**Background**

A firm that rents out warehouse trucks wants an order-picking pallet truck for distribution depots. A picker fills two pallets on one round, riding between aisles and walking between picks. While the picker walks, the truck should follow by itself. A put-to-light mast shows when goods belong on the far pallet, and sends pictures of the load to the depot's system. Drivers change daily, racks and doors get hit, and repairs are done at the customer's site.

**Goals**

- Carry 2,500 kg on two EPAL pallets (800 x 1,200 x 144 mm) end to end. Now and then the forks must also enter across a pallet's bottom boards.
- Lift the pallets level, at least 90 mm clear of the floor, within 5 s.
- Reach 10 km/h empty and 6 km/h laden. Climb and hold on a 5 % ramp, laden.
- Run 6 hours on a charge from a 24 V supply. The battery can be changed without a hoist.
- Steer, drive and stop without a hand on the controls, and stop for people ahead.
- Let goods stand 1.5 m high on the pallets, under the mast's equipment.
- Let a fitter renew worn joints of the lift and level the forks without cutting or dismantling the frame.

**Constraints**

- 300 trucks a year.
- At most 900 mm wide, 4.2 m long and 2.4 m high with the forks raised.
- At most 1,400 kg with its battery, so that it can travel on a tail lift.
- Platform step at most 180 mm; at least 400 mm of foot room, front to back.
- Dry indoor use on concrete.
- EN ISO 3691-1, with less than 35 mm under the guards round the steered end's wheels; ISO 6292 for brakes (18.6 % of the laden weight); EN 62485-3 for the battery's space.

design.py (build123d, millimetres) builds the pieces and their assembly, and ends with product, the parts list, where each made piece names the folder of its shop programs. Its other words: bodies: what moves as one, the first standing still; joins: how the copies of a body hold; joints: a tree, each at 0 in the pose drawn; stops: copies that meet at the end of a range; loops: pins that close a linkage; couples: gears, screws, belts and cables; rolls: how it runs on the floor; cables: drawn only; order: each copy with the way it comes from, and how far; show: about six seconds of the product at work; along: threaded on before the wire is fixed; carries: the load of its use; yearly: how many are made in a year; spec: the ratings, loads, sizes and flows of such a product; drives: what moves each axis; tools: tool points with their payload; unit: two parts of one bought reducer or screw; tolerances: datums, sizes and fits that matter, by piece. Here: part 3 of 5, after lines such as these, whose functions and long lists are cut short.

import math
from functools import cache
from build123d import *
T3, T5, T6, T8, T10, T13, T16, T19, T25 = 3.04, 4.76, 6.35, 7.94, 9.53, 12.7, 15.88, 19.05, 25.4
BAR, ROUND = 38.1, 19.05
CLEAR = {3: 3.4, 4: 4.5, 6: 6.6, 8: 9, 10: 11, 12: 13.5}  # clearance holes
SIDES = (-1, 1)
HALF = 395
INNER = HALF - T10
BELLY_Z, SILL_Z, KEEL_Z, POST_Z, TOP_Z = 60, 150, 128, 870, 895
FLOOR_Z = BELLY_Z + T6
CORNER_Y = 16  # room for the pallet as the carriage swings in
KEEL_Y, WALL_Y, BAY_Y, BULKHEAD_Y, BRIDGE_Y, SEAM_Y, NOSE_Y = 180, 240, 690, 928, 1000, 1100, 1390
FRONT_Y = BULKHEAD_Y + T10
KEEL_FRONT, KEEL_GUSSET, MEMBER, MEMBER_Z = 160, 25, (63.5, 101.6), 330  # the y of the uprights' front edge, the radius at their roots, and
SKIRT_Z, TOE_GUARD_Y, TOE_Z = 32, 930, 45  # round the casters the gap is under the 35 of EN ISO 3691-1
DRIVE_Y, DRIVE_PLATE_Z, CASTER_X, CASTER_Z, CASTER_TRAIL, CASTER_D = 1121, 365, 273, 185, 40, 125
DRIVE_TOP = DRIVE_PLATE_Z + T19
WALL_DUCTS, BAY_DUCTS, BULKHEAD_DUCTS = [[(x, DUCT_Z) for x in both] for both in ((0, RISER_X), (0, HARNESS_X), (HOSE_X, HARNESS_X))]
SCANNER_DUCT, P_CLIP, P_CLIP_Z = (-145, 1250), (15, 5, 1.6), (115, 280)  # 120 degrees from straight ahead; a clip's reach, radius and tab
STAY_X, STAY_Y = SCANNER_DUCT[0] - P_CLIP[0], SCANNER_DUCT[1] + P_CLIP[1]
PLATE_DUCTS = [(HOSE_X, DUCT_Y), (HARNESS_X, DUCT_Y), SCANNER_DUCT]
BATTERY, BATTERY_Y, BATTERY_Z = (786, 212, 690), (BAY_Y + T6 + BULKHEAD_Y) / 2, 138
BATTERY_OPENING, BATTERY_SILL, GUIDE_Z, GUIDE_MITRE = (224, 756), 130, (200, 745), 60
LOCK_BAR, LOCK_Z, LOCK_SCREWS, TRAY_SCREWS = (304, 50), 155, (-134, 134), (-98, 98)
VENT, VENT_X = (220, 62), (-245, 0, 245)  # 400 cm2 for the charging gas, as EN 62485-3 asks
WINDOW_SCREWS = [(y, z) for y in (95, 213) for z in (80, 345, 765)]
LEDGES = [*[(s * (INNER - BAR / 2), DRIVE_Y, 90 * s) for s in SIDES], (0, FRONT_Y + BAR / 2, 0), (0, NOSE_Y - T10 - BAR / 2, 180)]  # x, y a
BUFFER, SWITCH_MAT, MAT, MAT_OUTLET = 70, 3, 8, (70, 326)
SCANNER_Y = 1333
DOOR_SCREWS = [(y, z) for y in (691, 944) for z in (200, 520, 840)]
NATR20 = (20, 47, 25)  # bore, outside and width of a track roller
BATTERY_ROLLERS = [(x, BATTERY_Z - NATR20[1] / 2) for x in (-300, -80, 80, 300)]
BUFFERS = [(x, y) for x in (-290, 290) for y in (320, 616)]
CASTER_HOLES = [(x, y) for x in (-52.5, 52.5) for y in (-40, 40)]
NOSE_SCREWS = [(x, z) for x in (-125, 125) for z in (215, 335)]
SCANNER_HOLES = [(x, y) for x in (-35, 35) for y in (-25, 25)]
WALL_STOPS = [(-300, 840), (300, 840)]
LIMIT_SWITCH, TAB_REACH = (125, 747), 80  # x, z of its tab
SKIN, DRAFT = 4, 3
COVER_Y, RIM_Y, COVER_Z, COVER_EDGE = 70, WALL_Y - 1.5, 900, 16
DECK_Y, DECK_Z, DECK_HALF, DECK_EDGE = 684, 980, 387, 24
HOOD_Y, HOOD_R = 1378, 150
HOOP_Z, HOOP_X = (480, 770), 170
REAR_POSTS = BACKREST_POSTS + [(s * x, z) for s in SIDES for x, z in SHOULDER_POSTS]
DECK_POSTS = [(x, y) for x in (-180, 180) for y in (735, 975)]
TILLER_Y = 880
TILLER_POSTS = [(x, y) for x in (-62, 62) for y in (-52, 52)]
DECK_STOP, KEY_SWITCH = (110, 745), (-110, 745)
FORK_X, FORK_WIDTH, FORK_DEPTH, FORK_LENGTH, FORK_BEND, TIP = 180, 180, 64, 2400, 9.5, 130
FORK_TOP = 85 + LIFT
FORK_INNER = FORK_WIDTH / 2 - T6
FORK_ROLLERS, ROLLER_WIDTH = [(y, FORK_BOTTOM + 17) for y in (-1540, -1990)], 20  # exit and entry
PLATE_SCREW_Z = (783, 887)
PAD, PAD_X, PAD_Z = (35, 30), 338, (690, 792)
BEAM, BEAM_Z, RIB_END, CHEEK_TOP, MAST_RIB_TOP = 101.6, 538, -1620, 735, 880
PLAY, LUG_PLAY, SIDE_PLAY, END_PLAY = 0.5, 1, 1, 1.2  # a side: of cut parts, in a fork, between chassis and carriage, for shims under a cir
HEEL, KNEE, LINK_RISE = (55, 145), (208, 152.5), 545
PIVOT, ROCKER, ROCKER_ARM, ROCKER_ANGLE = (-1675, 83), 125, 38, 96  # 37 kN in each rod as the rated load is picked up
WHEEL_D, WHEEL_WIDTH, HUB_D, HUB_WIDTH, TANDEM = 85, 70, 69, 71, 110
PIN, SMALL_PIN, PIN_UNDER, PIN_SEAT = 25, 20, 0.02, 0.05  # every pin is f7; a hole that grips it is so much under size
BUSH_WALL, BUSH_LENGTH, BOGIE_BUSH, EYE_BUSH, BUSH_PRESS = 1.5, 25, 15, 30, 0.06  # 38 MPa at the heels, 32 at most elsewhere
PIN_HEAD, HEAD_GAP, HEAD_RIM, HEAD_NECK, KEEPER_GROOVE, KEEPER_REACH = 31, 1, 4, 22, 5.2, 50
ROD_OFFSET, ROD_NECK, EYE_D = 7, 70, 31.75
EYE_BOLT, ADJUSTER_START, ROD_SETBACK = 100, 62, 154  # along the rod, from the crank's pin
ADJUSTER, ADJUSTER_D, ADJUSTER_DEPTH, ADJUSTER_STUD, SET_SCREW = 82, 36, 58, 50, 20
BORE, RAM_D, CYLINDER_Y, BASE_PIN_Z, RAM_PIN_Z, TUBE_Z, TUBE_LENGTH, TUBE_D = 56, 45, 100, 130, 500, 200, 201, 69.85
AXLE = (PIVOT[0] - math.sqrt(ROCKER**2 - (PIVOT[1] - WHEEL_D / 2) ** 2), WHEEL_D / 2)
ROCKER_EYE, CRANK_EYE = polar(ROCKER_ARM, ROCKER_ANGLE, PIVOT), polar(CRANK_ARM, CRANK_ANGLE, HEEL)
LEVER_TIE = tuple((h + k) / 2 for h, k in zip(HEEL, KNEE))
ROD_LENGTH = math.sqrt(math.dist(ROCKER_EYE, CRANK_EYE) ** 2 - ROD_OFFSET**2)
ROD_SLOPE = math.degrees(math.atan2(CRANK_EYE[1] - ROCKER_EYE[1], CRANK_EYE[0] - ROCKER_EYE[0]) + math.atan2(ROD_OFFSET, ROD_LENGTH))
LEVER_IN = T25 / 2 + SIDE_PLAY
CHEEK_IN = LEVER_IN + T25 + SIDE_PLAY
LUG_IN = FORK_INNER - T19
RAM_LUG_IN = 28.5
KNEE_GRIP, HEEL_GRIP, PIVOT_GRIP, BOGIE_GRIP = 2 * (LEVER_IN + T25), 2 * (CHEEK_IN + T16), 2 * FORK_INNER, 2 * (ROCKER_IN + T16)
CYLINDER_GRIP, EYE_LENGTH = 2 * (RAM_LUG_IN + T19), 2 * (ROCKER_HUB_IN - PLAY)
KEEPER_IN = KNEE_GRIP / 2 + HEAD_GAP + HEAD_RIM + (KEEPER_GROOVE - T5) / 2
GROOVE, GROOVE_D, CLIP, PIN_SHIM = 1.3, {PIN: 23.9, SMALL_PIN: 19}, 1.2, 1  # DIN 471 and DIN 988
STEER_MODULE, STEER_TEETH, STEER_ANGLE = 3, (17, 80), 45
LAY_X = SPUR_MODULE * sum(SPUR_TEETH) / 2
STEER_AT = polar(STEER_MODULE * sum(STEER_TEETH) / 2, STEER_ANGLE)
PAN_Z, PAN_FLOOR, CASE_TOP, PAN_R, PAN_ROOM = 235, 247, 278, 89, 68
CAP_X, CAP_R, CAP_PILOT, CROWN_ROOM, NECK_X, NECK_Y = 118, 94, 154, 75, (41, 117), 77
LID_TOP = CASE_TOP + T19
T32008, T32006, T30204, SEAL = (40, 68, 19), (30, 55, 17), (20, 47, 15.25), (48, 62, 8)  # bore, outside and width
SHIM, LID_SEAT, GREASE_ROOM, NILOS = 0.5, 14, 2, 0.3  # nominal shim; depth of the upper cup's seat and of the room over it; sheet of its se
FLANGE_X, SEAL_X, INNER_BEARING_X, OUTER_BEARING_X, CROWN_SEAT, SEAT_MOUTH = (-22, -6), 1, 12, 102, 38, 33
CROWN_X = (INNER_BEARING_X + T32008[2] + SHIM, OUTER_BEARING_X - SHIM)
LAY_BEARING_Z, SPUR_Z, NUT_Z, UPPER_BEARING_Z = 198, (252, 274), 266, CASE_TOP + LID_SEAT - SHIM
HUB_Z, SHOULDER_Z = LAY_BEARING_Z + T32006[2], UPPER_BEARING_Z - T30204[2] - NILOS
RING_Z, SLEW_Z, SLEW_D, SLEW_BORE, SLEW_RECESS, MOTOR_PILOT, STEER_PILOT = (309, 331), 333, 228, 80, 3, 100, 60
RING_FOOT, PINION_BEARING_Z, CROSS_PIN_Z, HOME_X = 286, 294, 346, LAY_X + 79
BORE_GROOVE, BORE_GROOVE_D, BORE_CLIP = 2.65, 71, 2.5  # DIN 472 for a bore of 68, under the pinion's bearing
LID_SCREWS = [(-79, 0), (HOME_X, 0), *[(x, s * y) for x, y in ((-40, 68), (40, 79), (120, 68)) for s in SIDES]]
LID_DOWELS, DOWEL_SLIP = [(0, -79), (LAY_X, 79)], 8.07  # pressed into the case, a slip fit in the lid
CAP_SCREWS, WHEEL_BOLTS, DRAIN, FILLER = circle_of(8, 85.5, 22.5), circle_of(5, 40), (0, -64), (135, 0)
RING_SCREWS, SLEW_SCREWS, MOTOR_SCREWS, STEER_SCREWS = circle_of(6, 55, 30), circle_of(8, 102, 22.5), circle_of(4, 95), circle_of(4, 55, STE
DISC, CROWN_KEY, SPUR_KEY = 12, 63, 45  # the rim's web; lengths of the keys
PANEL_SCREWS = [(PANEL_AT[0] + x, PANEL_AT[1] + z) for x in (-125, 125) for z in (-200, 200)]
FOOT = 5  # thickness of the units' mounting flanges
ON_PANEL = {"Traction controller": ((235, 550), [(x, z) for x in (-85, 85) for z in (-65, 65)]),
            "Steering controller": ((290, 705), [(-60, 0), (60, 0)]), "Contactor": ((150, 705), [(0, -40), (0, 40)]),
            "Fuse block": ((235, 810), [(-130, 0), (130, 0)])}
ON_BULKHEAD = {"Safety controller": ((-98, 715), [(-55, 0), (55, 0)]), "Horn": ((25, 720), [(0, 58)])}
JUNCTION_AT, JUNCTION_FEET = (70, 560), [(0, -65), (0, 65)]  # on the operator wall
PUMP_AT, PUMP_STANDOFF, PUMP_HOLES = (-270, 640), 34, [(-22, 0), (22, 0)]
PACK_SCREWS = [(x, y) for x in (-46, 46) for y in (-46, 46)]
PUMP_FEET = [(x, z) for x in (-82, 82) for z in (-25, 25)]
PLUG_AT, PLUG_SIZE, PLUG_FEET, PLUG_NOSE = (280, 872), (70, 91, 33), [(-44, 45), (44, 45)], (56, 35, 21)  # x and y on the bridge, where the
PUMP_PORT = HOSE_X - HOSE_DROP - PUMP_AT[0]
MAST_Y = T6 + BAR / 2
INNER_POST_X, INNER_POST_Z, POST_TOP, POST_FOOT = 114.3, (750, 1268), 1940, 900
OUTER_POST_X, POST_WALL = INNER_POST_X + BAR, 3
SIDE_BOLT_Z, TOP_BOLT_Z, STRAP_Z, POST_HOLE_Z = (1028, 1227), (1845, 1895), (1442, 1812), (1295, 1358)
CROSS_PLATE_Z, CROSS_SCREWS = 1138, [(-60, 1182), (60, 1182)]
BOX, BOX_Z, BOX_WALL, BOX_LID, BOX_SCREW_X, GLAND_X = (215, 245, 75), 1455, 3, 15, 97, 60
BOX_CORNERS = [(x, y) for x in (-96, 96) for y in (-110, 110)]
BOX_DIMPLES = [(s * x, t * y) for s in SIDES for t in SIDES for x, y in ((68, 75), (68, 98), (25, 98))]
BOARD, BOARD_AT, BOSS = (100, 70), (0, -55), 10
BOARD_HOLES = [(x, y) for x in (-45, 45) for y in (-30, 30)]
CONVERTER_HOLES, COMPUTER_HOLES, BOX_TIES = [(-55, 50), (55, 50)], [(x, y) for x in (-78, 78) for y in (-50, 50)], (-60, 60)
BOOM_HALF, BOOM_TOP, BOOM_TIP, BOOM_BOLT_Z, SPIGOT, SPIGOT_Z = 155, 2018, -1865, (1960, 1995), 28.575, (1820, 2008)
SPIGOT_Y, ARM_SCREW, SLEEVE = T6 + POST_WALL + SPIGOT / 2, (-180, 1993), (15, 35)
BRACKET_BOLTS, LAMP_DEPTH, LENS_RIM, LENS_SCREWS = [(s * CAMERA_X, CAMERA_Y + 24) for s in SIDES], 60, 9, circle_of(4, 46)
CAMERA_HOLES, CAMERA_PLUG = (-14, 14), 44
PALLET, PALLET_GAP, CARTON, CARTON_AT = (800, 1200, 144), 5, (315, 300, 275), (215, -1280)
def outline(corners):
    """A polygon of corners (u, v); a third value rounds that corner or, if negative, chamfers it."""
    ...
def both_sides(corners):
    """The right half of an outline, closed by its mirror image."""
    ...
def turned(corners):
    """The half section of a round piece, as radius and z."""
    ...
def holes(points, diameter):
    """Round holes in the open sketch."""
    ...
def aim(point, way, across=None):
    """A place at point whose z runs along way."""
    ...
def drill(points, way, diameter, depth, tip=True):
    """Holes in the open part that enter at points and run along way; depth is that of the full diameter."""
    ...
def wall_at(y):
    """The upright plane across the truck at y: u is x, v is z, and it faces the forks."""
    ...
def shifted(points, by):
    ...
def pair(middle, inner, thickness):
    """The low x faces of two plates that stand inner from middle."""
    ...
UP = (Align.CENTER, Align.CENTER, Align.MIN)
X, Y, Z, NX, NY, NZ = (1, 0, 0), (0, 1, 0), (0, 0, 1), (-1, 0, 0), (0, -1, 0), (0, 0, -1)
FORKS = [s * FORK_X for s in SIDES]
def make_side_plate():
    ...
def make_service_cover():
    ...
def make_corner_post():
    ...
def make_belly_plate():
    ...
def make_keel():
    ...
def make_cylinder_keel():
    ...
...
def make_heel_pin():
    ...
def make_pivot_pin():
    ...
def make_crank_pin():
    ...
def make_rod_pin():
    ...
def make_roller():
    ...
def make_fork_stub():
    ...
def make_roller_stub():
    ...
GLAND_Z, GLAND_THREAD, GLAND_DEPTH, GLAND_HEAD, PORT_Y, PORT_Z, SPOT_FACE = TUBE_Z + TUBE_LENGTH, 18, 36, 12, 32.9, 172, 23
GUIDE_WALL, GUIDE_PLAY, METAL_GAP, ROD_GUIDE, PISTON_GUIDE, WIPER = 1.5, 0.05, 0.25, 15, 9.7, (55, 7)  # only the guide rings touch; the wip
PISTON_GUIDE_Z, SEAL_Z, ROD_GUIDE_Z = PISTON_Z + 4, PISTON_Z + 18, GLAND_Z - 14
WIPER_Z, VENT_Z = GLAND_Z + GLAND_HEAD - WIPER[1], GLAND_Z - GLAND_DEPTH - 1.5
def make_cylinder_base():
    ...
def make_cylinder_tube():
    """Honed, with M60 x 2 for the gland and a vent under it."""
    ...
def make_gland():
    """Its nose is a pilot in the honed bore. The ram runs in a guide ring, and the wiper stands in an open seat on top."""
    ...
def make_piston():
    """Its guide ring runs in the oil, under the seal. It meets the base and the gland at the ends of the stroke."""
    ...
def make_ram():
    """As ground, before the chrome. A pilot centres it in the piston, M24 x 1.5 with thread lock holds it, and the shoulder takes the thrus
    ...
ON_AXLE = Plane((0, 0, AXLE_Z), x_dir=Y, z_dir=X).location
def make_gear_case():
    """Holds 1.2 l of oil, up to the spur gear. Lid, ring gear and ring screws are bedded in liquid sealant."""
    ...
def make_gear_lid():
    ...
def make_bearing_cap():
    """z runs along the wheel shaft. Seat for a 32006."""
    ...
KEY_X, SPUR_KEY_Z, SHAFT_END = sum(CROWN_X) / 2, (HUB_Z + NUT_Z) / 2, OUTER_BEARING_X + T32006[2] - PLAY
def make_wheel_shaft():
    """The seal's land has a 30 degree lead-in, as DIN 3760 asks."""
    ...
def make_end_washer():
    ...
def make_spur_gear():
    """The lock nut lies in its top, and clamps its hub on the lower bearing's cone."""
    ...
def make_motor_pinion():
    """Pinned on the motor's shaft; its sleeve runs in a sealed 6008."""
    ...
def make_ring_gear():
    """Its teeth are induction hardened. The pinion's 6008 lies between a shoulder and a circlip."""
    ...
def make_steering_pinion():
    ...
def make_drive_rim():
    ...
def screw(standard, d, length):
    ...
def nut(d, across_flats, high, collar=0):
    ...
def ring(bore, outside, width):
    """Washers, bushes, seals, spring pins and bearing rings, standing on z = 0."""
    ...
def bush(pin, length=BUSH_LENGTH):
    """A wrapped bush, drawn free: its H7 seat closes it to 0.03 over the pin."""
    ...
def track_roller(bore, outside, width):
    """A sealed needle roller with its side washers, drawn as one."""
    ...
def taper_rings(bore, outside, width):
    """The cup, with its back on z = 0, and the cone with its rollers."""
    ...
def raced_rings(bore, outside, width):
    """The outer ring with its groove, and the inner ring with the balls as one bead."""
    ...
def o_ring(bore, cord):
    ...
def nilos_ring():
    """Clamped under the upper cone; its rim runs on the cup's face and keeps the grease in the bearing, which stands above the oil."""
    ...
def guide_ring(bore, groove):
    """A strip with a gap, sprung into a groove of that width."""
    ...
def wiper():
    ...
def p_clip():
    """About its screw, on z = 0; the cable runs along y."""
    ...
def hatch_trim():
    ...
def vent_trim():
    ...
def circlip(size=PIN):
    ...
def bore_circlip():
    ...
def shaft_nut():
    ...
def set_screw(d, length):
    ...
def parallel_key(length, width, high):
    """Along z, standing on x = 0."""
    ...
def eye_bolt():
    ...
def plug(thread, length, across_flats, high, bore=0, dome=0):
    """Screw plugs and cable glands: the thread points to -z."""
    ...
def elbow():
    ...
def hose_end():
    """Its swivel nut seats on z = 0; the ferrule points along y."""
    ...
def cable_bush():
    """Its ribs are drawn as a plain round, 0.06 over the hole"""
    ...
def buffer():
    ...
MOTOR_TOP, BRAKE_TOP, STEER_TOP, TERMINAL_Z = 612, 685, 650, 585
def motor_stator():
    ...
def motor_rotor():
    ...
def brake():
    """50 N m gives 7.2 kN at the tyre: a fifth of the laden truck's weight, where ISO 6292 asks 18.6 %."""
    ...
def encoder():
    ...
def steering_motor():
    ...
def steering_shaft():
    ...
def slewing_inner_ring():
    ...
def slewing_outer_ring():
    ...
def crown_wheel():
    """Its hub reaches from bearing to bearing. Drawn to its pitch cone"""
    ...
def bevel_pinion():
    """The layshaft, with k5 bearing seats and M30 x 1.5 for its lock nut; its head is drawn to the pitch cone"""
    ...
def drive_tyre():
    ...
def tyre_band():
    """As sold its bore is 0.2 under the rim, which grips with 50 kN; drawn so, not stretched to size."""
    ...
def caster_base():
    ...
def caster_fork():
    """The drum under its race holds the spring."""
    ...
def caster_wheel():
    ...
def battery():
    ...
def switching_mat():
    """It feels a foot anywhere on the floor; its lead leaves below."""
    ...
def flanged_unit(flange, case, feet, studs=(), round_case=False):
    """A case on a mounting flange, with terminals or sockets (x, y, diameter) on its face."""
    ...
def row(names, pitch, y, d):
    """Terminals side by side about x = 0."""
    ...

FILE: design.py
UNITS = {"Traction controller": ((190, 150), (150, 146, 52), {**row(("B+", "B- out", "B-", "W", "V", "U"), 24, 50, 14), "encoder": (40, -40, 26), "CAN": (-40, -40, 26), "CAN out": (0, -40, 14)}),
         "Steering controller": ((140, 100), (100, 96, 40), {"motor": (-28, 24, 16), "supply": (0, 24, 16), "enable": (32, 24, 14), "home switch": (0, -24, 20), "CAN": (32, -24, 14)}),
         "Contactor": ((66, 100), (62, 60, 58), {**row(("in", "line out", "pump out"), 19, 12, 14), "steering out": (-19, -16, 10), "coils": (10, -16, 10)}),
         "Fuse block": ((276, 56), (244, 52, 30), row(("mast", "key", "control", "steering out", "steering in", "minus", "pump minus", "main out", "battery", "pump in", "pump out"), 22, 0, 14)),
         "Safety controller": ((130, 120), (90, 116, 46), {**row(("brake", "CAN", "valve"), 28, -42, 14), **row(("horn", "junction", "scanner"), 28, -14, 14),
                                                           **row(("contactors", "tiller", "deck stop"), 28, 14, 14), **row(("steering enable", "supply"), 28, 42, 14)}),
         "Horn": ((40, 136), (92, 92, 30), {"supply": (0, -28, 10)}),
         "Wall junction": ((64, 150), (60, 112, 22), {name: place for y, names in zip(range(-44, 45, 22), (
             ("controls", "mast in"), ("mast minus", "floor switch"), ("left inching", "right inching"), ("left stop", "right stop"), ("mast plus", "limit switch"))) for name, place in row(names, 30, y, 14).items()})}
FEET = {**{name: feet for name, (_, feet) in {**ON_PANEL, **ON_BULKHEAD}.items()}, "Wall junction": JUNCTION_FEET, "Battery socket": PLUG_FEET}


@cache
def electric_unit(name):
    flange, case, terminals = UNITS[name]
    return flanged_unit(flange, case, FEET[name], terminals.values(), name == "Horn")


@cache
def battery_socket():
    """The truck's half of the connector, on a mounting plate; its mouth is y = 0."""
    with BuildPart() as part:
        with Locations((0, PLUG_SIZE[1] / 2, FOOT)):
            Box(*PLUG_SIZE, align=UP)
        fillet(part.edges().filter_by(Axis.Y), 4)
        with Locations((0, PLUG_NOSE[1] / 2, FOOT + PLUG_SIZE[2] / 2)):
            Box(*PLUG_NOSE, mode=Mode.SUBTRACT)
        with BuildSketch():
            with Locations((0, PLUG_FEET[0][1])):
                RectangleRounded(106, 56, 6)
            holes(PLUG_FEET, CLEAR[6])
        extrude(amount=FOOT)
    return part.part


@cache
def battery_plug():
    """The battery's half, which also fits the charger."""
    with BuildPart() as part:
        with Locations((0, -PLUG_SIZE[1] / 2, FOOT)):
            Box(*PLUG_SIZE, align=UP)
        fillet(part.edges().filter_by(Axis.Y), 4)
        with Locations((0, (PLUG_NOSE[1] - 1) / 2, FOOT + PLUG_SIZE[2] / 2)):
            Box(PLUG_NOSE[0] - 0.4, PLUG_NOSE[1] - 1, PLUG_NOSE[2] - 0.4)
        chamfer(part.faces().sort_by(Axis.Y)[-1].edges(), 1.5)
        with BuildSketch(Plane.XY.offset(FOOT + PLUG_SIZE[2])):
            with Locations((0, -115)):
                RectangleRounded(108, 112, 20)
                RectangleRounded(84, 88, 8, mode=Mode.SUBTRACT)
        extrude(amount=-12)
    return part.part


@cache
def pump_manifold():
    """About the middle of its mounting face, with the lowering valve and the pressure port."""
    with BuildPart() as part:
        Box(110, 110, 56, align=(Align.CENTER, Align.MIN, Align.CENTER))
        with Locations(aim((-20, 110, 0), Y)):
            Cylinder(18, 40, align=UP)
        with Locations(aim((55, 55, 0), X)):
            Cylinder(10, 12, align=UP)
            Cylinder(7, PUMP_PORT - 55, align=UP)
        drill([(x, 0, z) for x, z in PUMP_HOLES], Y, 8, 16)
        for s in SIDES:
            drill([(x, 55 + y, 28 * s) for x, y in PACK_SCREWS], (0, 0, -s), 6, 14)
    return part.part


def pack_flange():
    with BuildPart() as part:
        with BuildSketch():
            RectangleRounded(110, 110, 8)
            holes(PACK_SCREWS, CLEAR[6])
        extrude(amount=6)
    return part.part


@cache
def pump_motor():
    with BuildPart() as part:
        add(pack_flange())
        revolve(turned([(0, 0), (54, 0), (54, 20), (57, 20), (57, 165, 10), (0, 165)]), Axis.Z)
        with Locations((-25, 20, 165), (25, 20, 165)):
            Cylinder(7, 12, align=UP)
    return part.part


@cache
def oil_tank():
    with BuildPart() as part:
        add(pack_flange())
        revolve(turned([(0, 0), (50, 0), (50, 20), (55, 36, 20), (55, 190, 25), (0, 190)]), Axis.Z)
    return part.part


@cache
def scanner():
    with BuildPart() as part:
        Box(100, 90, 46, align=UP)
        fillet(part.edges().filter_by(Axis.Z), 14)
        revolve(turned([(0, 46), (34, 46), (42, 92), (42, 102, 3), (0, 102)]), Axis.Z)
        drill([(x, y, 0) for x, y in SCANNER_HOLES], Z, 6, 13)
    return part.part


@cache
def panel_switch(kind):
    """For a 22 mm hole; the panel's face is z = 0."""
    head = {"stop": [(19, 0), (19, 3), (11, 5), (11, 17), (19, 17), (19, 28, 6), (0, 30)], "flush": [(14.5, 0), (14.5, 3, -1), (11, 3), (11, 2), (0, 2)],
            "key": [(14.5, 0), (14.5, 10, -2), (0, 10)]}[kind]
    with BuildPart() as part:
        revolve(turned([(0, -40), (9, -40), (9, -22), (11, -22), (11, 0), *head]), Axis.Z)
        if kind == "key":
            with Locations((0, 0, 10)):
                Box(20, 4, 18, align=UP)
    return part.part


GRIP_Y, GRIP_Z, GRIP_HALF, NECK_Z = -170, 1165, 235, 1070


@cache
def tiller_base():
    with BuildPart() as part:
        foot = DECK_Z + PLAY
        with BuildSketch(Plane.XY.offset(foot)):
            RectangleRounded(152, 132, 14)
            holes(TILLER_POSTS, CLEAR[8])
        extrude(amount=6)
        revolve(turned([(0, foot), (62, foot), (60, foot + 30, 60), (46, NECK_Z, 3), (20.1, NECK_Z), (20.1, 1010), (0, 1010)]), Axis.Z)
    return part.part


@cache
def tiller_handle():
    with BuildPart() as part:
        for y, width, high, z in ((75, 60, 40, 1150), (40, 112, 96, 1158), (-20, 124, 108, 1162), (-100, 112, 84, 1168), (-170, 96, 64, GRIP_Z), (-205, 64, 36, GRIP_Z)):
            with BuildSketch(wall_at(y)):
                with Locations((0, z)):
                    RectangleRounded(width, high, 0.4 * high)
        loft()
        revolve(turned([(0, 1010.2), (20, 1010.2), (20, NECK_Z + 0.2), (42, NECK_Z + 0.2), (36, 1140), (0, 1140)]), Axis.Z)
        with BuildSketch(Plane.XY.offset(GRIP_Z)):
            add(outline(both_sides([(GRIP_HALF, GRIP_Y), (GRIP_HALF, GRIP_Y + 19, 9), (GRIP_HALF - 30, GRIP_Y + 19), (GRIP_HALF - 32, GRIP_Y + 16), (80, GRIP_Y + 16), (78, GRIP_Y + 24)])))
        revolve(axis=Axis((0, GRIP_Y, GRIP_Z), X))
        for s in SIDES:  # knuckle guards
            with BuildLine(Plane.XY.offset(GRIP_Z)) as guard:
                FilletPolyline((s * 190, GRIP_Y), (s * 190, -60), (s * 30, -10), radius=50)
            with BuildSketch(Plane((s * 190, GRIP_Y, GRIP_Z), z_dir=Y)):
                Circle(11)
            sweep(path=guard.line)
    return part.part


@cache
def tiller_display():
    with BuildPart() as part:
        with Locations((0, 10, 1195)):
            Box(84, 56, 44, align=UP)
        fillet(part.edges(), 14)
        add(tiller_handle(), mode=Mode.SUBTRACT)
    return part.part


# ---------------------------------------------------------------- bought units of the mast; the boxes lie on their backs, y up
def box_tray(depth):
    with BuildPart() as part:
        with BuildSketch():
            RectangleRounded(*BOX[:2], 6)
        extrude(amount=depth)
        with BuildSketch(Plane.XY.offset(BOX_WALL)):
            RectangleRounded(BOX[0] - 2 * BOX_WALL, BOX[1] - 2 * BOX_WALL, 3)
            with Locations(*BOX_CORNERS):
                RectangleRounded(24, 26, 8, mode=Mode.SUBTRACT)
        extrude(amount=depth, mode=Mode.SUBTRACT)
    return part.part


BOX_FEET = {"lower": [(s * BOX_SCREW_X, STRAP_Z[0] - BOX_Z - BOX[1] / 2) for s in SIDES], "upper": [(s * BOX_SCREW_X, STRAP_Z[1] - BOX_Z - 1.5 * BOX[1]) for s in SIDES]}
BOX_BOSSES = {"lower": [(shifted(BOARD_HOLES, BOARD_AT), 3), (CONVERTER_HOLES, 4)], "upper": [(COMPUTER_HOLES, 4)]}
GLANDS = {"lower": (-GLAND_X, GLAND_X), "upper": (-GLAND_X, 0, GLAND_X)}
GLAND_HIGH, TIE_HIGH, DUCT_HIGH = 19, 62, 58


@cache
def enclosure(which):
    out = -1 if which == "lower" else 1
    with BuildPart() as part:
        add(box_tray(BOX[2]))
        with Locations(*[(x, y + 3 * (which == "lower"), 0) for x, y in BOX_FEET[which]]):
            Box(18, 24, 13, align=UP)
        drill([(x, y, 0) for x, y in BOX_FEET[which]], Z, 6, 11, tip=False)
        for points, thread in BOX_BOSSES[which]:
            with Locations(*[(x, y, 0) for x, y in points]):
                Cylinder(thread + 0.5, BOSS, align=UP)
            drill([(x, y, BOSS) for x, y in points], NZ, thread, 8, tip=False)
        drill([(x, y, BOX[2]) for x, y in BOX_CORNERS], NZ, 4, 14)
        with BuildSketch():  # wells of the corner posts
            with Locations(*BOX_CORNERS):
                Circle(10)
                Circle(5.5, mode=Mode.SUBTRACT)
        extrude(amount=12, mode=Mode.SUBTRACT)
        drill([(x, y, 0) for x, y in BOX_DIMPLES], Z, 5, 1, tip=False)  # drilling marks in its back
        drill([(x, out * BOX[1] / 2, GLAND_HIGH) for x in GLANDS[which]], (0, -out, 0), 12.3, BOX_WALL, tip=False)
        drill([(x, -out * BOX[1] / 2, TIE_HIGH) for x in BOX_TIES], (0, out, 0), CLEAR[6], BOX_WALL, tip=False)
        drill([(0, -out * BOX[1] / 2, DUCT_HIGH)], (0, out, 0), 24, BOX_WALL, tip=False)
    return part.part


@cache
def enclosure_lid():
    with BuildPart() as part:
        add(box_tray(BOX_LID))
        drill([(x, y, 0) for x, y in BOX_CORNERS], Z, CLEAR[4], BOX_LID, tip=False)
    return part.part


def finned_unit(flange, case, feet):
    with BuildPart() as part:
        with BuildSketch():
            RectangleRounded(*flange, 4)
            holes(feet, CLEAR[4])
        extrude(amount=2)
        Box(*case, align=UP)
        with Locations((0, 0, case[2])), GridLocations(case[0] / 10, 0, 9, 1):
            Box(case[0] / 20, case[1], 10, mode=Mode.SUBTRACT)
    return part.part


@cache
def computer():
    return finned_unit((168, 116), (140, 116, 38), COMPUTER_HOLES)


@cache
def converter():
    return finned_unit((124, 56), (96, 56, 28), [(x, 0) for x, _ in CONVERTER_HOLES])


@cache
def lamp_housing():
    """Hangs by its stud from z = 0."""
    with BuildPart() as part:
        revolve(turned([(0, 20), (5, 20), (5, 0), (18, 0), (18, -6), (44, -6, 8), (47, -38), (54, -40, 2), (54, -LAMP_DEPTH, 2), (0, -LAMP_DEPTH)]), Axis.Z)
        with Locations((0, 0, -8)), PolarLocations(46, 12):
            Box(14, 5, 52, mode=Mode.SUBTRACT)
        drill([(x, y, -LAMP_DEPTH) for x, y in LENS_SCREWS], Z, 4, 10)
    return part.part


@cache
def lamp_lens():
    with BuildPart() as part:
        revolve(turned([(0, 0), (52, 0), (52, -LENS_RIM, 2), (40, -LENS_RIM), (26, -25, 24), (0, -25)]), Axis.Z)
        drill([(x, y, 0) for x, y in LENS_SCREWS], NZ, CLEAR[4], LENS_RIM, tip=False)
    return part.part


@cache
def camera():
    """Its back is y = 0, with an M12 socket; it looks down."""
    with BuildPart() as part:
        Box(40, 30, 26, align=(Align.CENTER, Align.MAX, Align.CENTER))
        fillet(part.edges().filter_by(Axis.Z), 3)
        with Locations((0, -16, -19)):
            Cylinder(9, 6, align=UP)
        with Locations(aim((0, 0, 0), Y)):
            Cylinder(6, 13, align=UP)
        drill([(x, 0, 0) for x in CAMERA_HOLES], NY, 4, 8)
    return part.part


@cache
def camera_plug():
    """From the camera's back along z."""
    with BuildPart() as part:
        revolve(turned([(6, 5), (7.4, 5, -0.5), (7.4, 17), (6.5, 17), (6.5, 34), (4, CAMERA_PLUG), (0, CAMERA_PLUG), (0, 13), (6, 13)]), Axis.Z)
    return part.part


@cache
def cable_clamp():
    with BuildPart() as part:
        Box(140, 12, 18, align=(Align.CENTER, Align.MIN, Align.CENTER))
        with Locations((-12, 0, 0), (22, 0, 0)):
            Box(9, 16, 18, mode=Mode.SUBTRACT)
        drill([(x, 0, 0) for x, _ in CROSS_SCREWS], Y, 6, 12, tip=False)
    return part.part


@cache
def cable_clip():
    with BuildPart() as part:
        Box(36, 28, 1.5, align=UP)
        Box(28, 10, 9.5, align=UP)
        with Locations((0, 0, 1.5)):
            Box(24, 10, 6, align=UP, mode=Mode.SUBTRACT)
    return part.part


@cache
def document_sleeve():
    with BuildPart() as part:
        with BuildSketch():
            RectangleRounded(152, 210, 3)
        extrude(amount=1.2)
    return part.part


# ---------------------------------------------------------------- the load
@cache
def pallet():
    """EPAL 1, with the underside of its cross boards on z = 0."""
    with BuildPart() as part:
        rows = [k * (PALLET[1] - 145) / 2 for k in (-1, 0, 1)]
        for x, width in ((-327.5, 145), (-163.75, 100), (0, 145), (163.75, 100), (327.5, 145)):
            with Locations((x, 0, 22)):
                Box(width, PALLET[1], 22, align=UP)
        with Locations(*[(0, y, 0) for y in rows]):
            Box(PALLET[0], 145, 22, align=UP)
        for x, width in ((-350, 100), (0, 145), (350, 100)):
            with Locations(*[(x, y, -78) for y in rows]):
                Box(width, 145, 78, align=UP)
            extrude(wall_at(0) * outline([(x - width / 2, -100, -8), (x + width / 2, -100, -8), (x + width / 2, -78), (x - width / 2, -78)]), PALLET[1] / 2, both=True)
    return part.part


@cache
def carton():
    with BuildPart() as part:
        Box(*CARTON, align=UP)
        fillet(part.edges(), 3)
    return part.part


# ---------------------------------------------------------------- places
DRIVE = Pos(0, DRIVE_Y, 0)
SHAFT, LAYSHAFT, STEERING = DRIVE * ON_AXLE, DRIVE * Pos(LAY_X, 0, 0), DRIVE * Pos(*STEER_AT, 0)
STEERING_OUT = STEERING * Rot(0, 0, STEER_ANGLE)
CYLINDER = Pos(0, CYLINDER_Y, 0)
CASTERS = [Pos(s * CASTER_X, DRIVE_Y, 0) for s in SIDES]
RODS = [Pos(x, *CRANK_EYE) * Rot(ROD_SLOPE, 0, 0) for x in FORKS]
UPPER_HEEL, UPPER_KNEE, UPPER_TIE = [(y, z + LINK_RISE) for y, z in (HEEL, KNEE, LEVER_TIE)]
WHEEL_AT = [(x, AXLE[0] + s * TANDEM / 2, AXLE[1]) for x in FORKS for s in SIDES]
WHEELS = [aim(p, X) for p in WHEEL_AT]
KNEE_PINS = [aim((s * FORK_X, *p), (s, 0, 0), keeper) for p, keeper in ((KNEE, Z), (UPPER_KNEE, NZ)) for s in SIDES]
HEEL_PINS = [aim((x, *p), X) for p in (HEEL, UPPER_HEEL) for x in FORKS]
CYLINDER_PINS = [aim((0, CYLINDER_Y, z), X) for z in (BASE_PIN_Z, RAM_PIN_Z)]
PIVOT_PINS, BOGIE_PINS = [[aim((x, *p), X) for x in FORKS] for p in (PIVOT, AXLE)]

# Each roller stands on the inner face of a wall of that thickness
ROLLERS = ([(aim((x + s * FORK_INNER, y, z), (-s, 0, 0)), T6) for s in SIDES for x in FORKS for y, z in FORK_ROLLERS]
           + [(aim((x, y, z), way, Z), wall) for y, way, wall in ((BAY_Y + T6, Y, T6), (BULKHEAD_Y, NY, T10)) for x, z in BATTERY_ROLLERS])
GUIDES = [Pos(0, y, z) * Rot(0, 0, turn) for y, turn in ((BAY_Y + T6, 0), (BULKHEAD_Y, 180)) for z in GUIDE_Z]
BATTERY_BARS = [aim((s * HALF, BATTERY_Y, LOCK_Z), (s, 0, 0)) for s in SIDES]
P_CLIPS = [aim((STAY_X, STAY_Y, z), NY) for z in P_CLIP_Z]
LEDGE_SEATS = [Pos(x, y, DRIVE_TOP) for x, y in LEDGE_BOLTS]
COVER_SEATS = ([aim((x, COVER_Y, z), NY) for x, z in REAR_POSTS] + [Pos(x, y, DECK_Z) for x, y in DECK_POSTS]
               + [aim((s * HOOP_X, HOOD_Y, z), Y) for s in SIDES for z in HOOP_Z])
PUMP = Pos(PUMP_AT[0], FRONT_Y, PUMP_AT[1])
HOSE_ENDS = [PUMP * aim((PUMP_PORT, PUMP_STANDOFF + 55, 0), X, NY), CYLINDER * aim((0, PORT_Y + 16, PORT_Z - 24), NZ, NX)]
PACK_FACES = [PUMP * aim((0, PUMP_STANDOFF + 55, 28 * s), (0, 0, s)) for s in (1, -1)]
UNIT_AT = {name: aim((at[0], y, at[1]), Y, NX) for y, group in ((FRONT_Y + T10, ON_PANEL), (FRONT_Y, ON_BULKHEAD)) for name, (at, _) in group.items()}
UNIT_AT["Wall junction"] = aim((JUNCTION_AT[0], WALL_Y, JUNCTION_AT[1]), NY)
UNIT_AT["Battery socket"] = Pos(*PLUG_AT, TOP_Z)
UNIT_FEET = [UNIT_AT[name] * Pos(x, z, FOOT) for name, feet in FEET.items() for x, z in feet]
POSTS = [Pos(s * OUTER_POST_X, MAST_Y, 0) * Rot(0, 0, 90 - 90 * s) for s in SIDES]
BOXES = [aim((0, T6, BOX_Z + k * BOX[1]), Y, NX) for k in (0.5, 1.5)]
PLATE_SEATS = [aim((s * INNER_POST_X, 0, z), NY) for s in SIDES for z in PLATE_SCREW_Z]
TOP_SEATS = [aim((s * OUTER_POST_X, T6, z), NY) for s in SIDES for z in TOP_BOLT_Z]
STRAP_SEATS = [aim((s * OUTER_POST_X, T6, z), NY) for s in SIDES for z in STRAP_Z]
BRACKET_SEATS = [Pos(x, y, BOOM_TOP) for x, y in BRACKET_BOLTS]
TIE_SEATS = [Pos(x, T6 + TIE_HIGH, BOX_Z + BOX[1] + BOX_WALL) for x in BOX_TIES]
SENSOR_SEATS = [aim((LIMIT_SWITCH[0], WALL_Y - TAB_REACH, LIMIT_SWITCH[1]), NX), DRIVE * Pos(HOME_X, 0, DRIVE_TOP)]
DUCT_SEATS = ([aim((x, y, z), way) for ducts, y, way in ((WALL_DUCTS, WALL_Y + T6, Y), (BAY_DUCTS, BAY_Y, NY), (BULKHEAD_DUCTS, FRONT_Y, Y)) for x, z in ducts]
              + [Pos(x, y, DRIVE_TOP) for x, y in PLATE_DUCTS])
PANEL_SEATS, PUMP_SEATS = [aim((x, FRONT_Y + T10, z), Y) for x, z in PANEL_SCREWS], [PUMP * aim((x, T5, z), Y) for x, z in PUMP_FEET]
SPIGOTS = [Pos(0, SPIGOT_Y - MAST_Y, 0) * at for at in POSTS]
GLAND_SEATS = [at * aim((x, out * BOX[1] / 2, GLAND_HIGH), (0, out, 0)) for at, out, row in zip(BOXES, SIDES, GLANDS.values()) for x in row]
FLIP = Rot(180, 0, 0)
CAP_BEARING, UPPER_BEARING = SHAFT * Pos(0, 0, OUTER_BEARING_X + T32006[2]) * FLIP, LAYSHAFT * Pos(0, 0, UPPER_BEARING_Z) * FLIP


def up(z):
    return Pos(0, 0, z)


def bushes(point, grip, x, length=BUSH_LENGTH):
    """One at each end of the grip, pressed in until the flat ram meets the outer face."""
    return [aim((low, *point), X) for low in pair(x, grip / 2 - length, length)]


def shims(pins, grip):
    """They take up what the welded grip leaves under the circlips."""
    return [at * up(z) for at in pins for z in pair(0, grip / 2, PIN_SHIM)]


def clips(pins, grip):
    return [at * up(z) for at in pins for z in pair(0, grip / 2 + END_PLAY + (GROOVE - CLIP) / 2, CLIP)]


if __name__ == "__main__":
    assembly = Compound(children=[
        # chassis
        Pos(0, 0, BELLY_Z) * make_belly_plate(),  # Belly plate-1
        *[Pos(x - T25 / 2, 0, 0) * make_keel() for x in FORKS],  # Keel
        *[Pos(x, 0, 0) * make_cylinder_keel() for x in pair(0, RAM_LUG_IN, T19)],  # Cylinder keel
        Pos(0, WALL_Y - MEMBER[0] / 2, MEMBER_Z + MEMBER[1] / 2) * make_cross_member(),  # Cross member-1
        *[at * Pos(KEEPER_REACH, 0, T25 / 2) * make_keeper_post() for at in KNEE_PINS],  # Keeper post
        Pos() * make_operator_wall(),  # Operator wall-1
        Pos() * make_battery_wall(),  # Battery wall-1
        Pos() * make_bulkhead(),  # Bulkhead-1
        *[at * make_battery_guide() for at in GUIDES],  # Battery guide
        *[Pos(x, 0, 0) * make_side_plate() for x in pair(0, INNER, T10)],  # Side plate
        *[Pos(s * (HALF - BAR / 2), CORNER_Y + BAR / 2, BELLY_Z) * make_corner_post() for s in SIDES],  # Corner post
        up(TOP_Z - T6) * make_bridge(),  # Bridge-1
        Pos(PLUG_AT[0], 0, TOP_Z) * make_plug_cover(),  # Plug cover-1
        Pos(PLUG_AT[0], 0, TOP_Z) * make_plug_wall(),  # Plug wall-1
        Pos(PLUG_AT[0], BAY_Y, TOP_Z - T6 / 2) * hatch_trim(),  # Hatch trim-1
        aim((VENT_X[2], BAY_Y + T6 / 2, TOP_Z - T6 - VENT[1]), X, Z) * vent_trim(),  # Vent trim-1
        *[Pos(x, y, DRIVE_PLATE_Z) * Rot(0, 0, heading) * make_ledge() for x, y, heading in LEDGES],  # Ledge
        DRIVE * up(DRIVE_PLATE_Z) * make_drive_plate(),  # Drive plate-1
        *[at * ring(13, 24, 2.5) for at in LEDGE_SEATS],  # Ledge washer
        *[at * up(2.5) * screw("ISO4762", 12, 45) for at in LEDGE_SEATS],  # Ledge screw
        CASTERS[0] * up(CASTER_Z + T19) * Rot(0, 180, 0) * make_caster_shelf(),  # Caster shelf-1
        CASTERS[1] * up(CASTER_Z) * make_caster_shelf(),  # Caster shelf-2
        Pos() * make_skirt(),  # Skirt-1
        Pos() * make_bumper(),  # Bumper-1
        up(TOE_Z) * make_toe_plate(),  # Toe plate-1
        Pos(STAY_X, STAY_Y, 0) * make_cable_stay(),  # Cable stay-1
        *[at * p_clip() for at in P_CLIPS],  # Stay clip
        *[at * up(P_CLIP[2]) * screw("ISO7380", 6, 12) for at in P_CLIPS],  # Stay screw
        *[up(z) * make_hood_hoop() for z in HOOP_Z],  # Hood hoop
        *[aim((x, WALL_Y, z), NY) * make_cover_post() for x, z in REAR_POSTS],  # Cover post
        *[Pos(x, y, TOP_Z) * make_deck_post() for x, y in DECK_POSTS],  # Deck post
        *[Pos(x, TILLER_Y + y, TOP_Z) * make_tiller_post() for x, y in TILLER_POSTS],  # Tiller post
        aim((LIMIT_SWITCH[0], WALL_Y, LIMIT_SWITCH[1]), X, Z) * make_switch_tab(),  # Switch tab-1
        *[at * cable_bush() for at in DUCT_SEATS],  # Cable bush
        Pos() * make_nose_plate(),  # Nose plate-1
        *[aim((x, NOSE_Y + T3, z), Y) * screw("ISO7380", 8, 12) for x, z in NOSE_SCREWS],  # Nose screw
        *[Pos(x, 0, 0) * make_battery_door() for x in pair(0, HALF, T3)],  # Battery door
        *[aim((s * (HALF + T3), y, z), (s, 0, 0)) * screw("ISO7380", 6, 12) for s in SIDES for y, z in DOOR_SCREWS],  # Door screw
        *[Pos(x, 0, 0) * make_service_cover() for x in pair(0, HALF, T3)],  # Service cover
        *[aim((s * (HALF + T3), y, z), (s, 0, 0)) * screw("ISO7380", 6, 12) for s in SIDES for y, z in WINDOW_SCREWS],  # Service screw
        *[Pos(x, y, FLOOR_Z) * buffer() for x, y in BUFFERS],  # Floor buffer
        up(FLOOR_Z + BUFFER) * make_floor_plate(),  # Floor plate-1
        *[aim((x, y, z), way) * screw("ISO7380", 8, 16) for z, way in ((BELLY_Z, NZ), (FLOOR_Z + BUFFER + T5, Z)) for x, y in BUFFERS],  # Buffer screw
        up(FLOOR_Z + BUFFER + T5) * switching_mat(),  # Floor switch-1
        up(FLOOR_Z + BUFFER + T5 + SWITCH_MAT) * make_mat(),  # Mat-1
        *[at * up(PLAY) * make_roller() for at, _ in ROLLERS[:8]],  # Roller
        *[at * up(PLAY) * track_roller(*NATR20) for at, _ in ROLLERS[8:]],  # Battery roller
        *[at * make_fork_stub() for at, _ in ROLLERS[:8]],  # Fork stub
        *[at * make_roller_stub() for at, _ in ROLLERS[8:]],  # Roller stub
        *[at * up(-wall) * FLIP * screw("ISO10642", 8, 20) for at, wall in ROLLERS],  # Roller screw, thread lock
        # covers
        Pos() * make_backrest(),  # Backrest-1
        Pos() * make_left_shoulder_cover(),  # Left shoulder cover-1
        Pos() * make_right_shoulder_cover(),  # Right shoulder cover-1
        Pos() * make_deck(),  # Deck-1
        Pos() * make_hood(),  # Hood-1
        *[at * ring(6.4, 18, 1.6) for at in COVER_SEATS],  # Cover washer
        *[at * up(1.6) * screw("ISO7380", 6, 12) for at in COVER_SEATS],  # Cover screw
        aim((0, WALL_Y + T6, 995), Y, NX) * make_back_pad(),  # Back pad-1
        aim((18, COVER_Y, 1010), NY) * document_sleeve(),  # Document sleeve-1
        # supply and controls
        Pos(0, BATTERY_Y, BATTERY_Z) * battery(),  # Battery-1
        *[at * make_battery_bar() for at in BATTERY_BARS],  # Battery bar
        *[at * Pos(x, 0, T6) * screw("ISO10642", 8, 16) for at in BATTERY_BARS for x in LOCK_SCREWS],  # Bar screw
        *[at * Pos(x, 0, BATTERY[0] / 2 - HALF + 8) * set_screw(8, 8) for at in BATTERY_BARS for x in TRAY_SCREWS],  # Tray screw, thread lock
        Pos() * make_controller_panel(),  # Controller panel-1
        *[at * ring(8.4, 16, 1.6) for at in PANEL_SEATS + PUMP_SEATS],  # Bulkhead washer
        *[at * up(1.6) * screw("ISO4762", 8, 20) for at in PANEL_SEATS],  # Panel screw
        UNIT_AT["Traction controller"] * electric_unit("Traction controller"),  # Traction controller-1
        UNIT_AT["Steering controller"] * electric_unit("Steering controller"),  # Steering controller-1
        UNIT_AT["Contactor"] * electric_unit("Contactor"),  # Contactor-1
        UNIT_AT["Fuse block"] * electric_unit("Fuse block"),  # Fuse block-1
        UNIT_AT["Safety controller"] * electric_unit("Safety controller"),  # Safety controller-1
        UNIT_AT["Horn"] * electric_unit("Horn"),  # Horn-1
        UNIT_AT["Battery socket"] * battery_socket(),  # Battery socket-1
        UNIT_AT["Battery socket"] * battery_plug(),  # Battery plug-1
        UNIT_AT["Wall junction"] * electric_unit("Wall junction"),  # Wall junction-1
        *[at * screw("ISO7380", 6, 12) for at in UNIT_FEET],  # Unit screw
        PUMP * make_pump_bracket(),  # Pump bracket-1
        PUMP * Pos(0, PUMP_STANDOFF, 0) * pump_manifold(),  # Pump manifold-1
        PACK_FACES[0] * pump_motor(),  # Pump motor-1
        PACK_FACES[1] * oil_tank(),  # Oil tank-1
        *[at * Pos(x, y, 6) * screw("ISO4762", 6, 16) for at in PACK_FACES for x, y in PACK_SCREWS],  # Pack screw
        *[PUMP * aim((x, PUMP_STANDOFF - T5, z), NY) * screw("ISO7380", 8, 16) for x, z in PUMP_HOLES],  # Pump screw, thread lock
        *[at * up(1.6) * screw("ISO7380", 8, 16) for at in PUMP_SEATS],  # Pump bracket screw, thread lock
        Pos(0, SCANNER_Y, TOE_Z + T6) * scanner(),  # Safety scanner-1
        *[aim((x, SCANNER_Y + y, TOE_Z), NZ) * screw("ISO7380", 6, 16) for x, y in SCANNER_HOLES],  # Scanner screw
        *[aim((x, WALL_Y + T6, z), Y) * panel_switch("stop") for x, z in WALL_STOPS],  # Emergency stop button
        Pos(*DECK_STOP, DECK_Z) * panel_switch("stop"),  # Emergency stop button-3
        Pos(*KEY_SWITCH, DECK_Z) * panel_switch("key"),  # Key switch-1
        *[Pos(*p, DECK_Z - SKIN - 5) * nut(22, 27, 5) for p in (DECK_STOP, KEY_SWITCH)],  # Switch nut
        *[at * ring(22, 29, 1) for s in SIDES for at in inching_seats(s)],  # Button gasket
        *[at * up(0.8) * panel_switch("flush") for s in SIDES for at in inching_seats(s)],  # Inching button
        *[at * up(-SKIN - 5) * nut(22, 27, 5) for s in SIDES for at in inching_seats(s)],  # Button nut
        aim((FORK_X - KNEE_GRIP / 2 - 4, WALL_Y - TAB_REACH, LIMIT_SWITCH[1]), NX) * ring(0, 12, 45),  # Lift limit switch-1
        DRIVE * Pos(HOME_X, 0, LID_TOP + 10) * ring(0, 12, 90),  # Steering home switch-1
        *[at * nut(12, 17, 4) for at in SENSOR_SEATS],  # Sensor nut
        Pos(0, TILLER_Y, 0) * tiller_base(),  # Tiller base-1
        Pos(0, TILLER_Y, 0) * tiller_handle(),  # Tiller handle-1
        Pos(0, TILLER_Y, 0) * tiller_display(),  # Tiller display-1
        *[Pos(x, TILLER_Y + y, DECK_Z + PLAY + 6) * screw("ISO4762", 8, 20) for x, y in TILLER_POSTS],  # Tiller screw
        # casters
        *[at * caster_base() for at in CASTERS],  # Caster base
        *[at * caster_fork() for at in CASTERS],  # Caster fork
        *[at * aim((0, -CASTER_TRAIL, CASTER_D / 2), X) * caster_wheel() for at in CASTERS],  # Caster wheel
        *[at * aim((x, y, CASTER_Z - 6), NZ) * screw("ISO4762", 10, 25) for at in CASTERS for x, y in CASTER_HOLES],  # Caster screw, thread lock
        # gearbox and drive wheel
        DRIVE * make_gear_case(),  # Gear case-1
        SHAFT * make_wheel_shaft(),  # Wheel shaft-1
        SHAFT * up(SEAL_X) * ring(*SEAL),  # Shaft seal-1
        SHAFT * up(INNER_BEARING_X) * taper_rings(*T32008)[0],  # Wheel-side bearing cup-1
        SHAFT * up(INNER_BEARING_X) * taper_rings(*T32008)[1],  # Wheel-side bearing cone-1
        *[SHAFT * Rot(0, 0, turn) * Pos(CROWN_SEAT / 2 - 5, 0, KEY_X) * parallel_key(CROWN_KEY, 10, 8) for turn in (0, 180)],  # Crown key
        SHAFT * up(CROWN_X[0] - SHIM) * ring(CROWN_SEAT + 0.1, 48, SHIM),  # Backlash shim-1
        SHAFT * crown_wheel(),  # Crown wheel-1
        SHAFT * up(CROWN_X[1]) * ring(30.1, 42, SHIM),  # End play shim-1
        CAP_BEARING * taper_rings(*T32006)[0],  # Cap-side bearing cup-1
        CAP_BEARING * taper_rings(*T32006)[1],  # Cap-side bearing cone-1
        SHAFT * up(OUTER_BEARING_X + T32006[2]) * make_end_washer(),  # End washer-1
        SHAFT * up(OUTER_BEARING_X + T32006[2] + 5) * screw("ISO4762", 10, 25),  # End screw, thread lock-1
        SHAFT * make_bearing_cap(),  # Bearing cap-1
        SHAFT * up(CAP_X - 5) * o_ring(CAP_PILOT - 5.3, 3),  # Cap O-ring-1
        *[SHAFT * Pos(x, y, CAP_X + 12) * screw("ISO4762", 8, 25) for x, y in CAP_SCREWS],  # Cap screw
        SHAFT * Pos(*DRAIN, CAP_X + 12) * plug(12, 12, 17, 5),  # Oil plug-1
        SHAFT * make_drive_rim(),  # Drive rim-1
        SHAFT * tyre_band(),  # Tyre band-1
        SHAFT * drive_tyre(),  # Drive tyre-1
        *[SHAFT * Pos(x, y, FLANGE_X[0] - DISC) * FLIP * screw("ISO4017", 12, 25) for x, y in WHEEL_BOLTS],  # Wheel bolt
        LAYSHAFT * bevel_pinion(),  # Bevel pinion-1
        LAYSHAFT * up(LAY_BEARING_Z - SHIM) * ring(45, 54.8, SHIM),  # Pinion shim-1
        LAYSHAFT * up(LAY_BEARING_Z) * taper_rings(*T32006)[0],  # Lower layshaft bearing cup-1
        LAYSHAFT * up(LAY_BEARING_Z) * taper_rings(*T32006)[1],  # Lower layshaft bearing cone-1
        LAYSHAFT * Pos(T32006[0] / 2 - 4, 0, SPUR_KEY_Z) * parallel_key(SPUR_KEY, 8, 7),  # Spur key-1
        LAYSHAFT * make_spur_gear(),  # Spur gear-1
        LAYSHAFT * up(NUT_Z) * shaft_nut(),  # Pinion nut-1
        LAYSHAFT * up(SHOULDER_Z) * nilos_ring(),  # Grease retainer-1
        UPPER_BEARING * taper_rings(*T30204)[0],  # Upper layshaft bearing cup-1
        UPPER_BEARING * taper_rings(*T30204)[1],  # Upper layshaft bearing cone-1
        LAYSHAFT * up(UPPER_BEARING_Z) * ring(37, 46.8, SHIM),  # Layshaft shim-1
        *[DRIVE * Pos(x, y, CASE_TOP - 12) * ring(0, 8, 24) for x, y in LID_DOWELS],  # Lid dowel
        DRIVE * up(CASE_TOP) * make_gear_lid(),  # Gear lid-1
        *[DRIVE * Pos(x, y, LID_TOP) * screw("ISO4762", 8, 35) for x, y in LID_SCREWS],  # Lid screw
        DRIVE * Pos(*FILLER, LID_TOP) * plug(12, 12, 17, 5),  # Breather plug-1
        # steering and motors
        DRIVE * make_ring_gear(),  # Ring gear-1
        DRIVE * up(PINION_BEARING_Z) * raced_rings(40, 68, 15)[0],  # Pinion bearing outer-1
        DRIVE * up(PINION_BEARING_Z) * raced_rings(40, 68, 15)[1],  # Pinion bearing inner-1
        DRIVE * up(PINION_BEARING_Z - BORE_CLIP) * bore_circlip(),  # Pinion bearing circlip-1
        DRIVE * up(SLEW_Z) * slewing_inner_ring(),  # Slewing inner ring-1
        DRIVE * up(DRIVE_PLATE_Z + SLEW_RECESS - 32) * slewing_outer_ring(),  # Slewing outer ring-1
        *[DRIVE * Pos(x, y, SLEW_Z + 19) * screw("ISO4762", 10, 70) for x, y in RING_SCREWS],  # Ring screw, thread lock
        *[DRIVE * Pos(x, y, DRIVE_TOP) * screw("ISO4762", 10, 40) for x, y in SLEW_SCREWS],  # Slewing screw
        DRIVE * motor_stator(),  # Traction motor stator-1
        DRIVE * motor_rotor(),  # Traction motor rotor-1
        DRIVE * brake(),  # Brake-1
        DRIVE * up(MOTOR_TOP + 0.3) * ring(24, 128, 10.4),  # Brake disc-1
        DRIVE * up(BRAKE_TOP) * encoder(),  # Traction encoder-1
        DRIVE * make_motor_pinion(),  # Motor pinion-1
        *[DRIVE * Pos(x, y, DRIVE_TOP + 15) * screw("ISO4762", 10, 30) for x, y in MOTOR_SCREWS],  # Motor screw
        STEERING * steering_motor(),  # Steering gearmotor-1
        STEERING_OUT * steering_shaft(),  # Steering gearmotor shaft-1
        STEERING_OUT * make_steering_pinion(),  # Steering pinion-1
        *[at * aim((-18, 0, CROSS_PIN_Z), X) * ring(5, 8, 36) for at in (DRIVE, STEERING_OUT)],  # Pinion pin
        *[STEERING * Pos(x, y, DRIVE_TOP + 10) * screw("ISO4762", 8, 25) for x, y in STEER_SCREWS],  # Steering screw
        # lift cylinder
        CYLINDER * make_cylinder_base(),  # Cylinder base-1
        CYLINDER * make_cylinder_tube(),  # Cylinder tube-1
        CYLINDER * make_gland(),  # Cylinder gland-1
        CYLINDER * make_piston(),  # Piston-1
        CYLINDER * up(SEAL_Z + 0.5) * ring(45.4, BORE + 0.6, 7),  # Piston seal-1
        CYLINDER * up(PISTON_GUIDE_Z + 0.1) * guide_ring(BORE - GUIDE_PLAY - 2 * GUIDE_WALL, PISTON_GUIDE),  # Piston guide ring-1
        CYLINDER * up(ROD_GUIDE_Z + 0.1) * guide_ring(RAM_D + GUIDE_PLAY, ROD_GUIDE),  # Rod guide ring-1
        CYLINDER * up(WIPER_Z) * wiper(),  # Wiper-1
        CYLINDER * aim((0, PORT_Y, PORT_Z), Y) * elbow(),  # Hose elbow-1
        *[at * hose_end() for at in HOSE_ENDS],  # Hose end
        CYLINDER * make_ram(),  # Ram-1
        # carriage
        Pos() * make_back_plate(),  # Back plate-1
        *[Pos(x, 0, 0) * make_fork() for x in FORKS],  # Fork
        *[Pos(x, TIP - FORK_LENGTH, FORK_TOP - T25) * make_fork_tip() for x in FORKS],  # Fork tip
        *[Pos(low, 0, 0) * make_cheek() for x in FORKS for low in pair(x, CHEEK_IN, T16)],  # Cheek
        *[Pos(low, 0, 0) * make_mast_rib() for low in pair(0, FORK_X - CHEEK_IN - T6, T6)],  # Mast rib
        Pos(0, T6 + BEAM / 2, BEAM_Z + BEAM / 2) * make_cross_beam(),  # Cross beam-1
        *[Pos(low, 0, 0) * make_ram_lug() for low in pair(0, RAM_LUG_IN, T19)],  # Ram lug
        *[Pos(low, 0, 0) * make_rocker_lug() for x in FORKS for low in pair(x, LUG_IN, T19)],  # Rocker lug
        *[Pos(s * PAD_X, T6, 0) * make_guide_pad() for s in SIDES],  # Guide pad
        *[aim((s * PAD_X, 0, z), NY) * screw("ISO7380", 6, 20) for s in SIDES for z in PAD_Z],  # Pad screw
        # linkage
        *[Pos(low, 0, 0) * make_crank_plate() for x in FORKS for low in pair(x, LEVER_IN, T25)],  # Crank plate
        *[Pos(low, 0, LINK_RISE) * make_link_plate() for x in FORKS for low in pair(x, LEVER_IN, T25)],  # Link plate
        *[aim((x, *p), X) * make_lever_tie() for p in (LEVER_TIE, UPPER_TIE) for x in FORKS],  # Lever tie
        *[at * bush(PIN) for x in FORKS for p in (HEEL, KNEE, CRANK_EYE) for at in bushes(p, KNEE_GRIP, x)],  # Crank bush
        *[at * bush(PIN) for x in FORKS for p in (UPPER_HEEL, UPPER_KNEE) for at in bushes(p, KNEE_GRIP, x)],  # Link bush
        *[at * make_knee_pin() for at in KNEE_PINS],  # Knee pin
        *[at * up(KEEPER_IN) * make_pin_keeper() for at in KNEE_PINS],  # Pin keeper
        *[at * Pos(KEEPER_REACH, 0, KEEPER_IN + T5) * screw("ISO4762", 8, 20) for at in KNEE_PINS],  # Keeper screw, thread lock
        *[at * make_cylinder_pin() for at in CYLINDER_PINS],  # Cylinder pin
        *[at * make_heel_pin() for at in HEEL_PINS],  # Heel pin
        *[at * make_pivot_pin() for at in PIVOT_PINS],  # Pivot pin
        *[at * ring(PIN + 0.1, 35, PIN_SHIM) for at in shims(CYLINDER_PINS, CYLINDER_GRIP)],  # Cylinder shim
        *[at * ring(PIN + 0.1, 35, PIN_SHIM) for at in shims(HEEL_PINS, HEEL_GRIP)],  # Heel shim
        *[at * ring(PIN + 0.1, 35, PIN_SHIM) for at in shims(PIVOT_PINS, PIVOT_GRIP)],  # Pivot shim

        *[at * circlip() for at in clips(CYLINDER_PINS, CYLINDER_GRIP)],  # Cylinder circlip
        *[at * circlip() for at in clips(HEEL_PINS, HEEL_GRIP)],  # Heel circlip
        *[at * circlip() for at in clips(PIVOT_PINS, PIVOT_GRIP)],  # Pivot circlip
        *[at * make_rod_bar() for at in RODS],  # Push rod
        *[at * Pos(0, -ROD_LENGTH, ROD_OFFSET) * make_rod_neck() for at in RODS],  # Rod neck
        *[aim((x - EYE_LENGTH / 2, *ROCKER_EYE), X) * make_rod_eye() for x in FORKS],  # Rod eye
        *[at * bush(SMALL_PIN, EYE_BUSH) for x in FORKS for at in bushes(ROCKER_EYE, EYE_LENGTH, x, EYE_BUSH)],  # Eye bush
        *[at * eye_bolt() for at in RODS],  # Eye bolt
        *[at * aim((0, -ADJUSTER_START, 0), NY) * make_rod_adjuster() for at in RODS],  # Rod adjuster
        *[at * aim((0, -ROD_SETBACK - SET_SCREW, -12 - 8), NZ) * set_screw(8, 8) for at in RODS],  # Adjuster screw, thread lock
        *[aim((x, *CRANK_EYE), X) * make_crank_pin() for x in FORKS],  # Crank pin
        *[Pos(x - BOGIE_GRIP / 2, 0, 0) * make_left_rocker_plate() for x in FORKS],  # Left rocker plate
        *[Pos(x + BOGIE_GRIP / 2, 0, 0) * make_right_rocker_plate() for x in FORKS],  # Right rocker plate
        *[at * bush(PIN) for x in FORKS for at in bushes(PIVOT, BOGIE_GRIP, x)],  # Rocker bush
        *[at * bush(SMALL_PIN, BOGIE_BUSH) for x in FORKS for at in bushes(AXLE, BOGIE_GRIP, x, BOGIE_BUSH)],  # Bogie bush
        *[aim((x, *ROCKER_EYE), X) * make_rod_pin() for x in FORKS],  # Rod pin
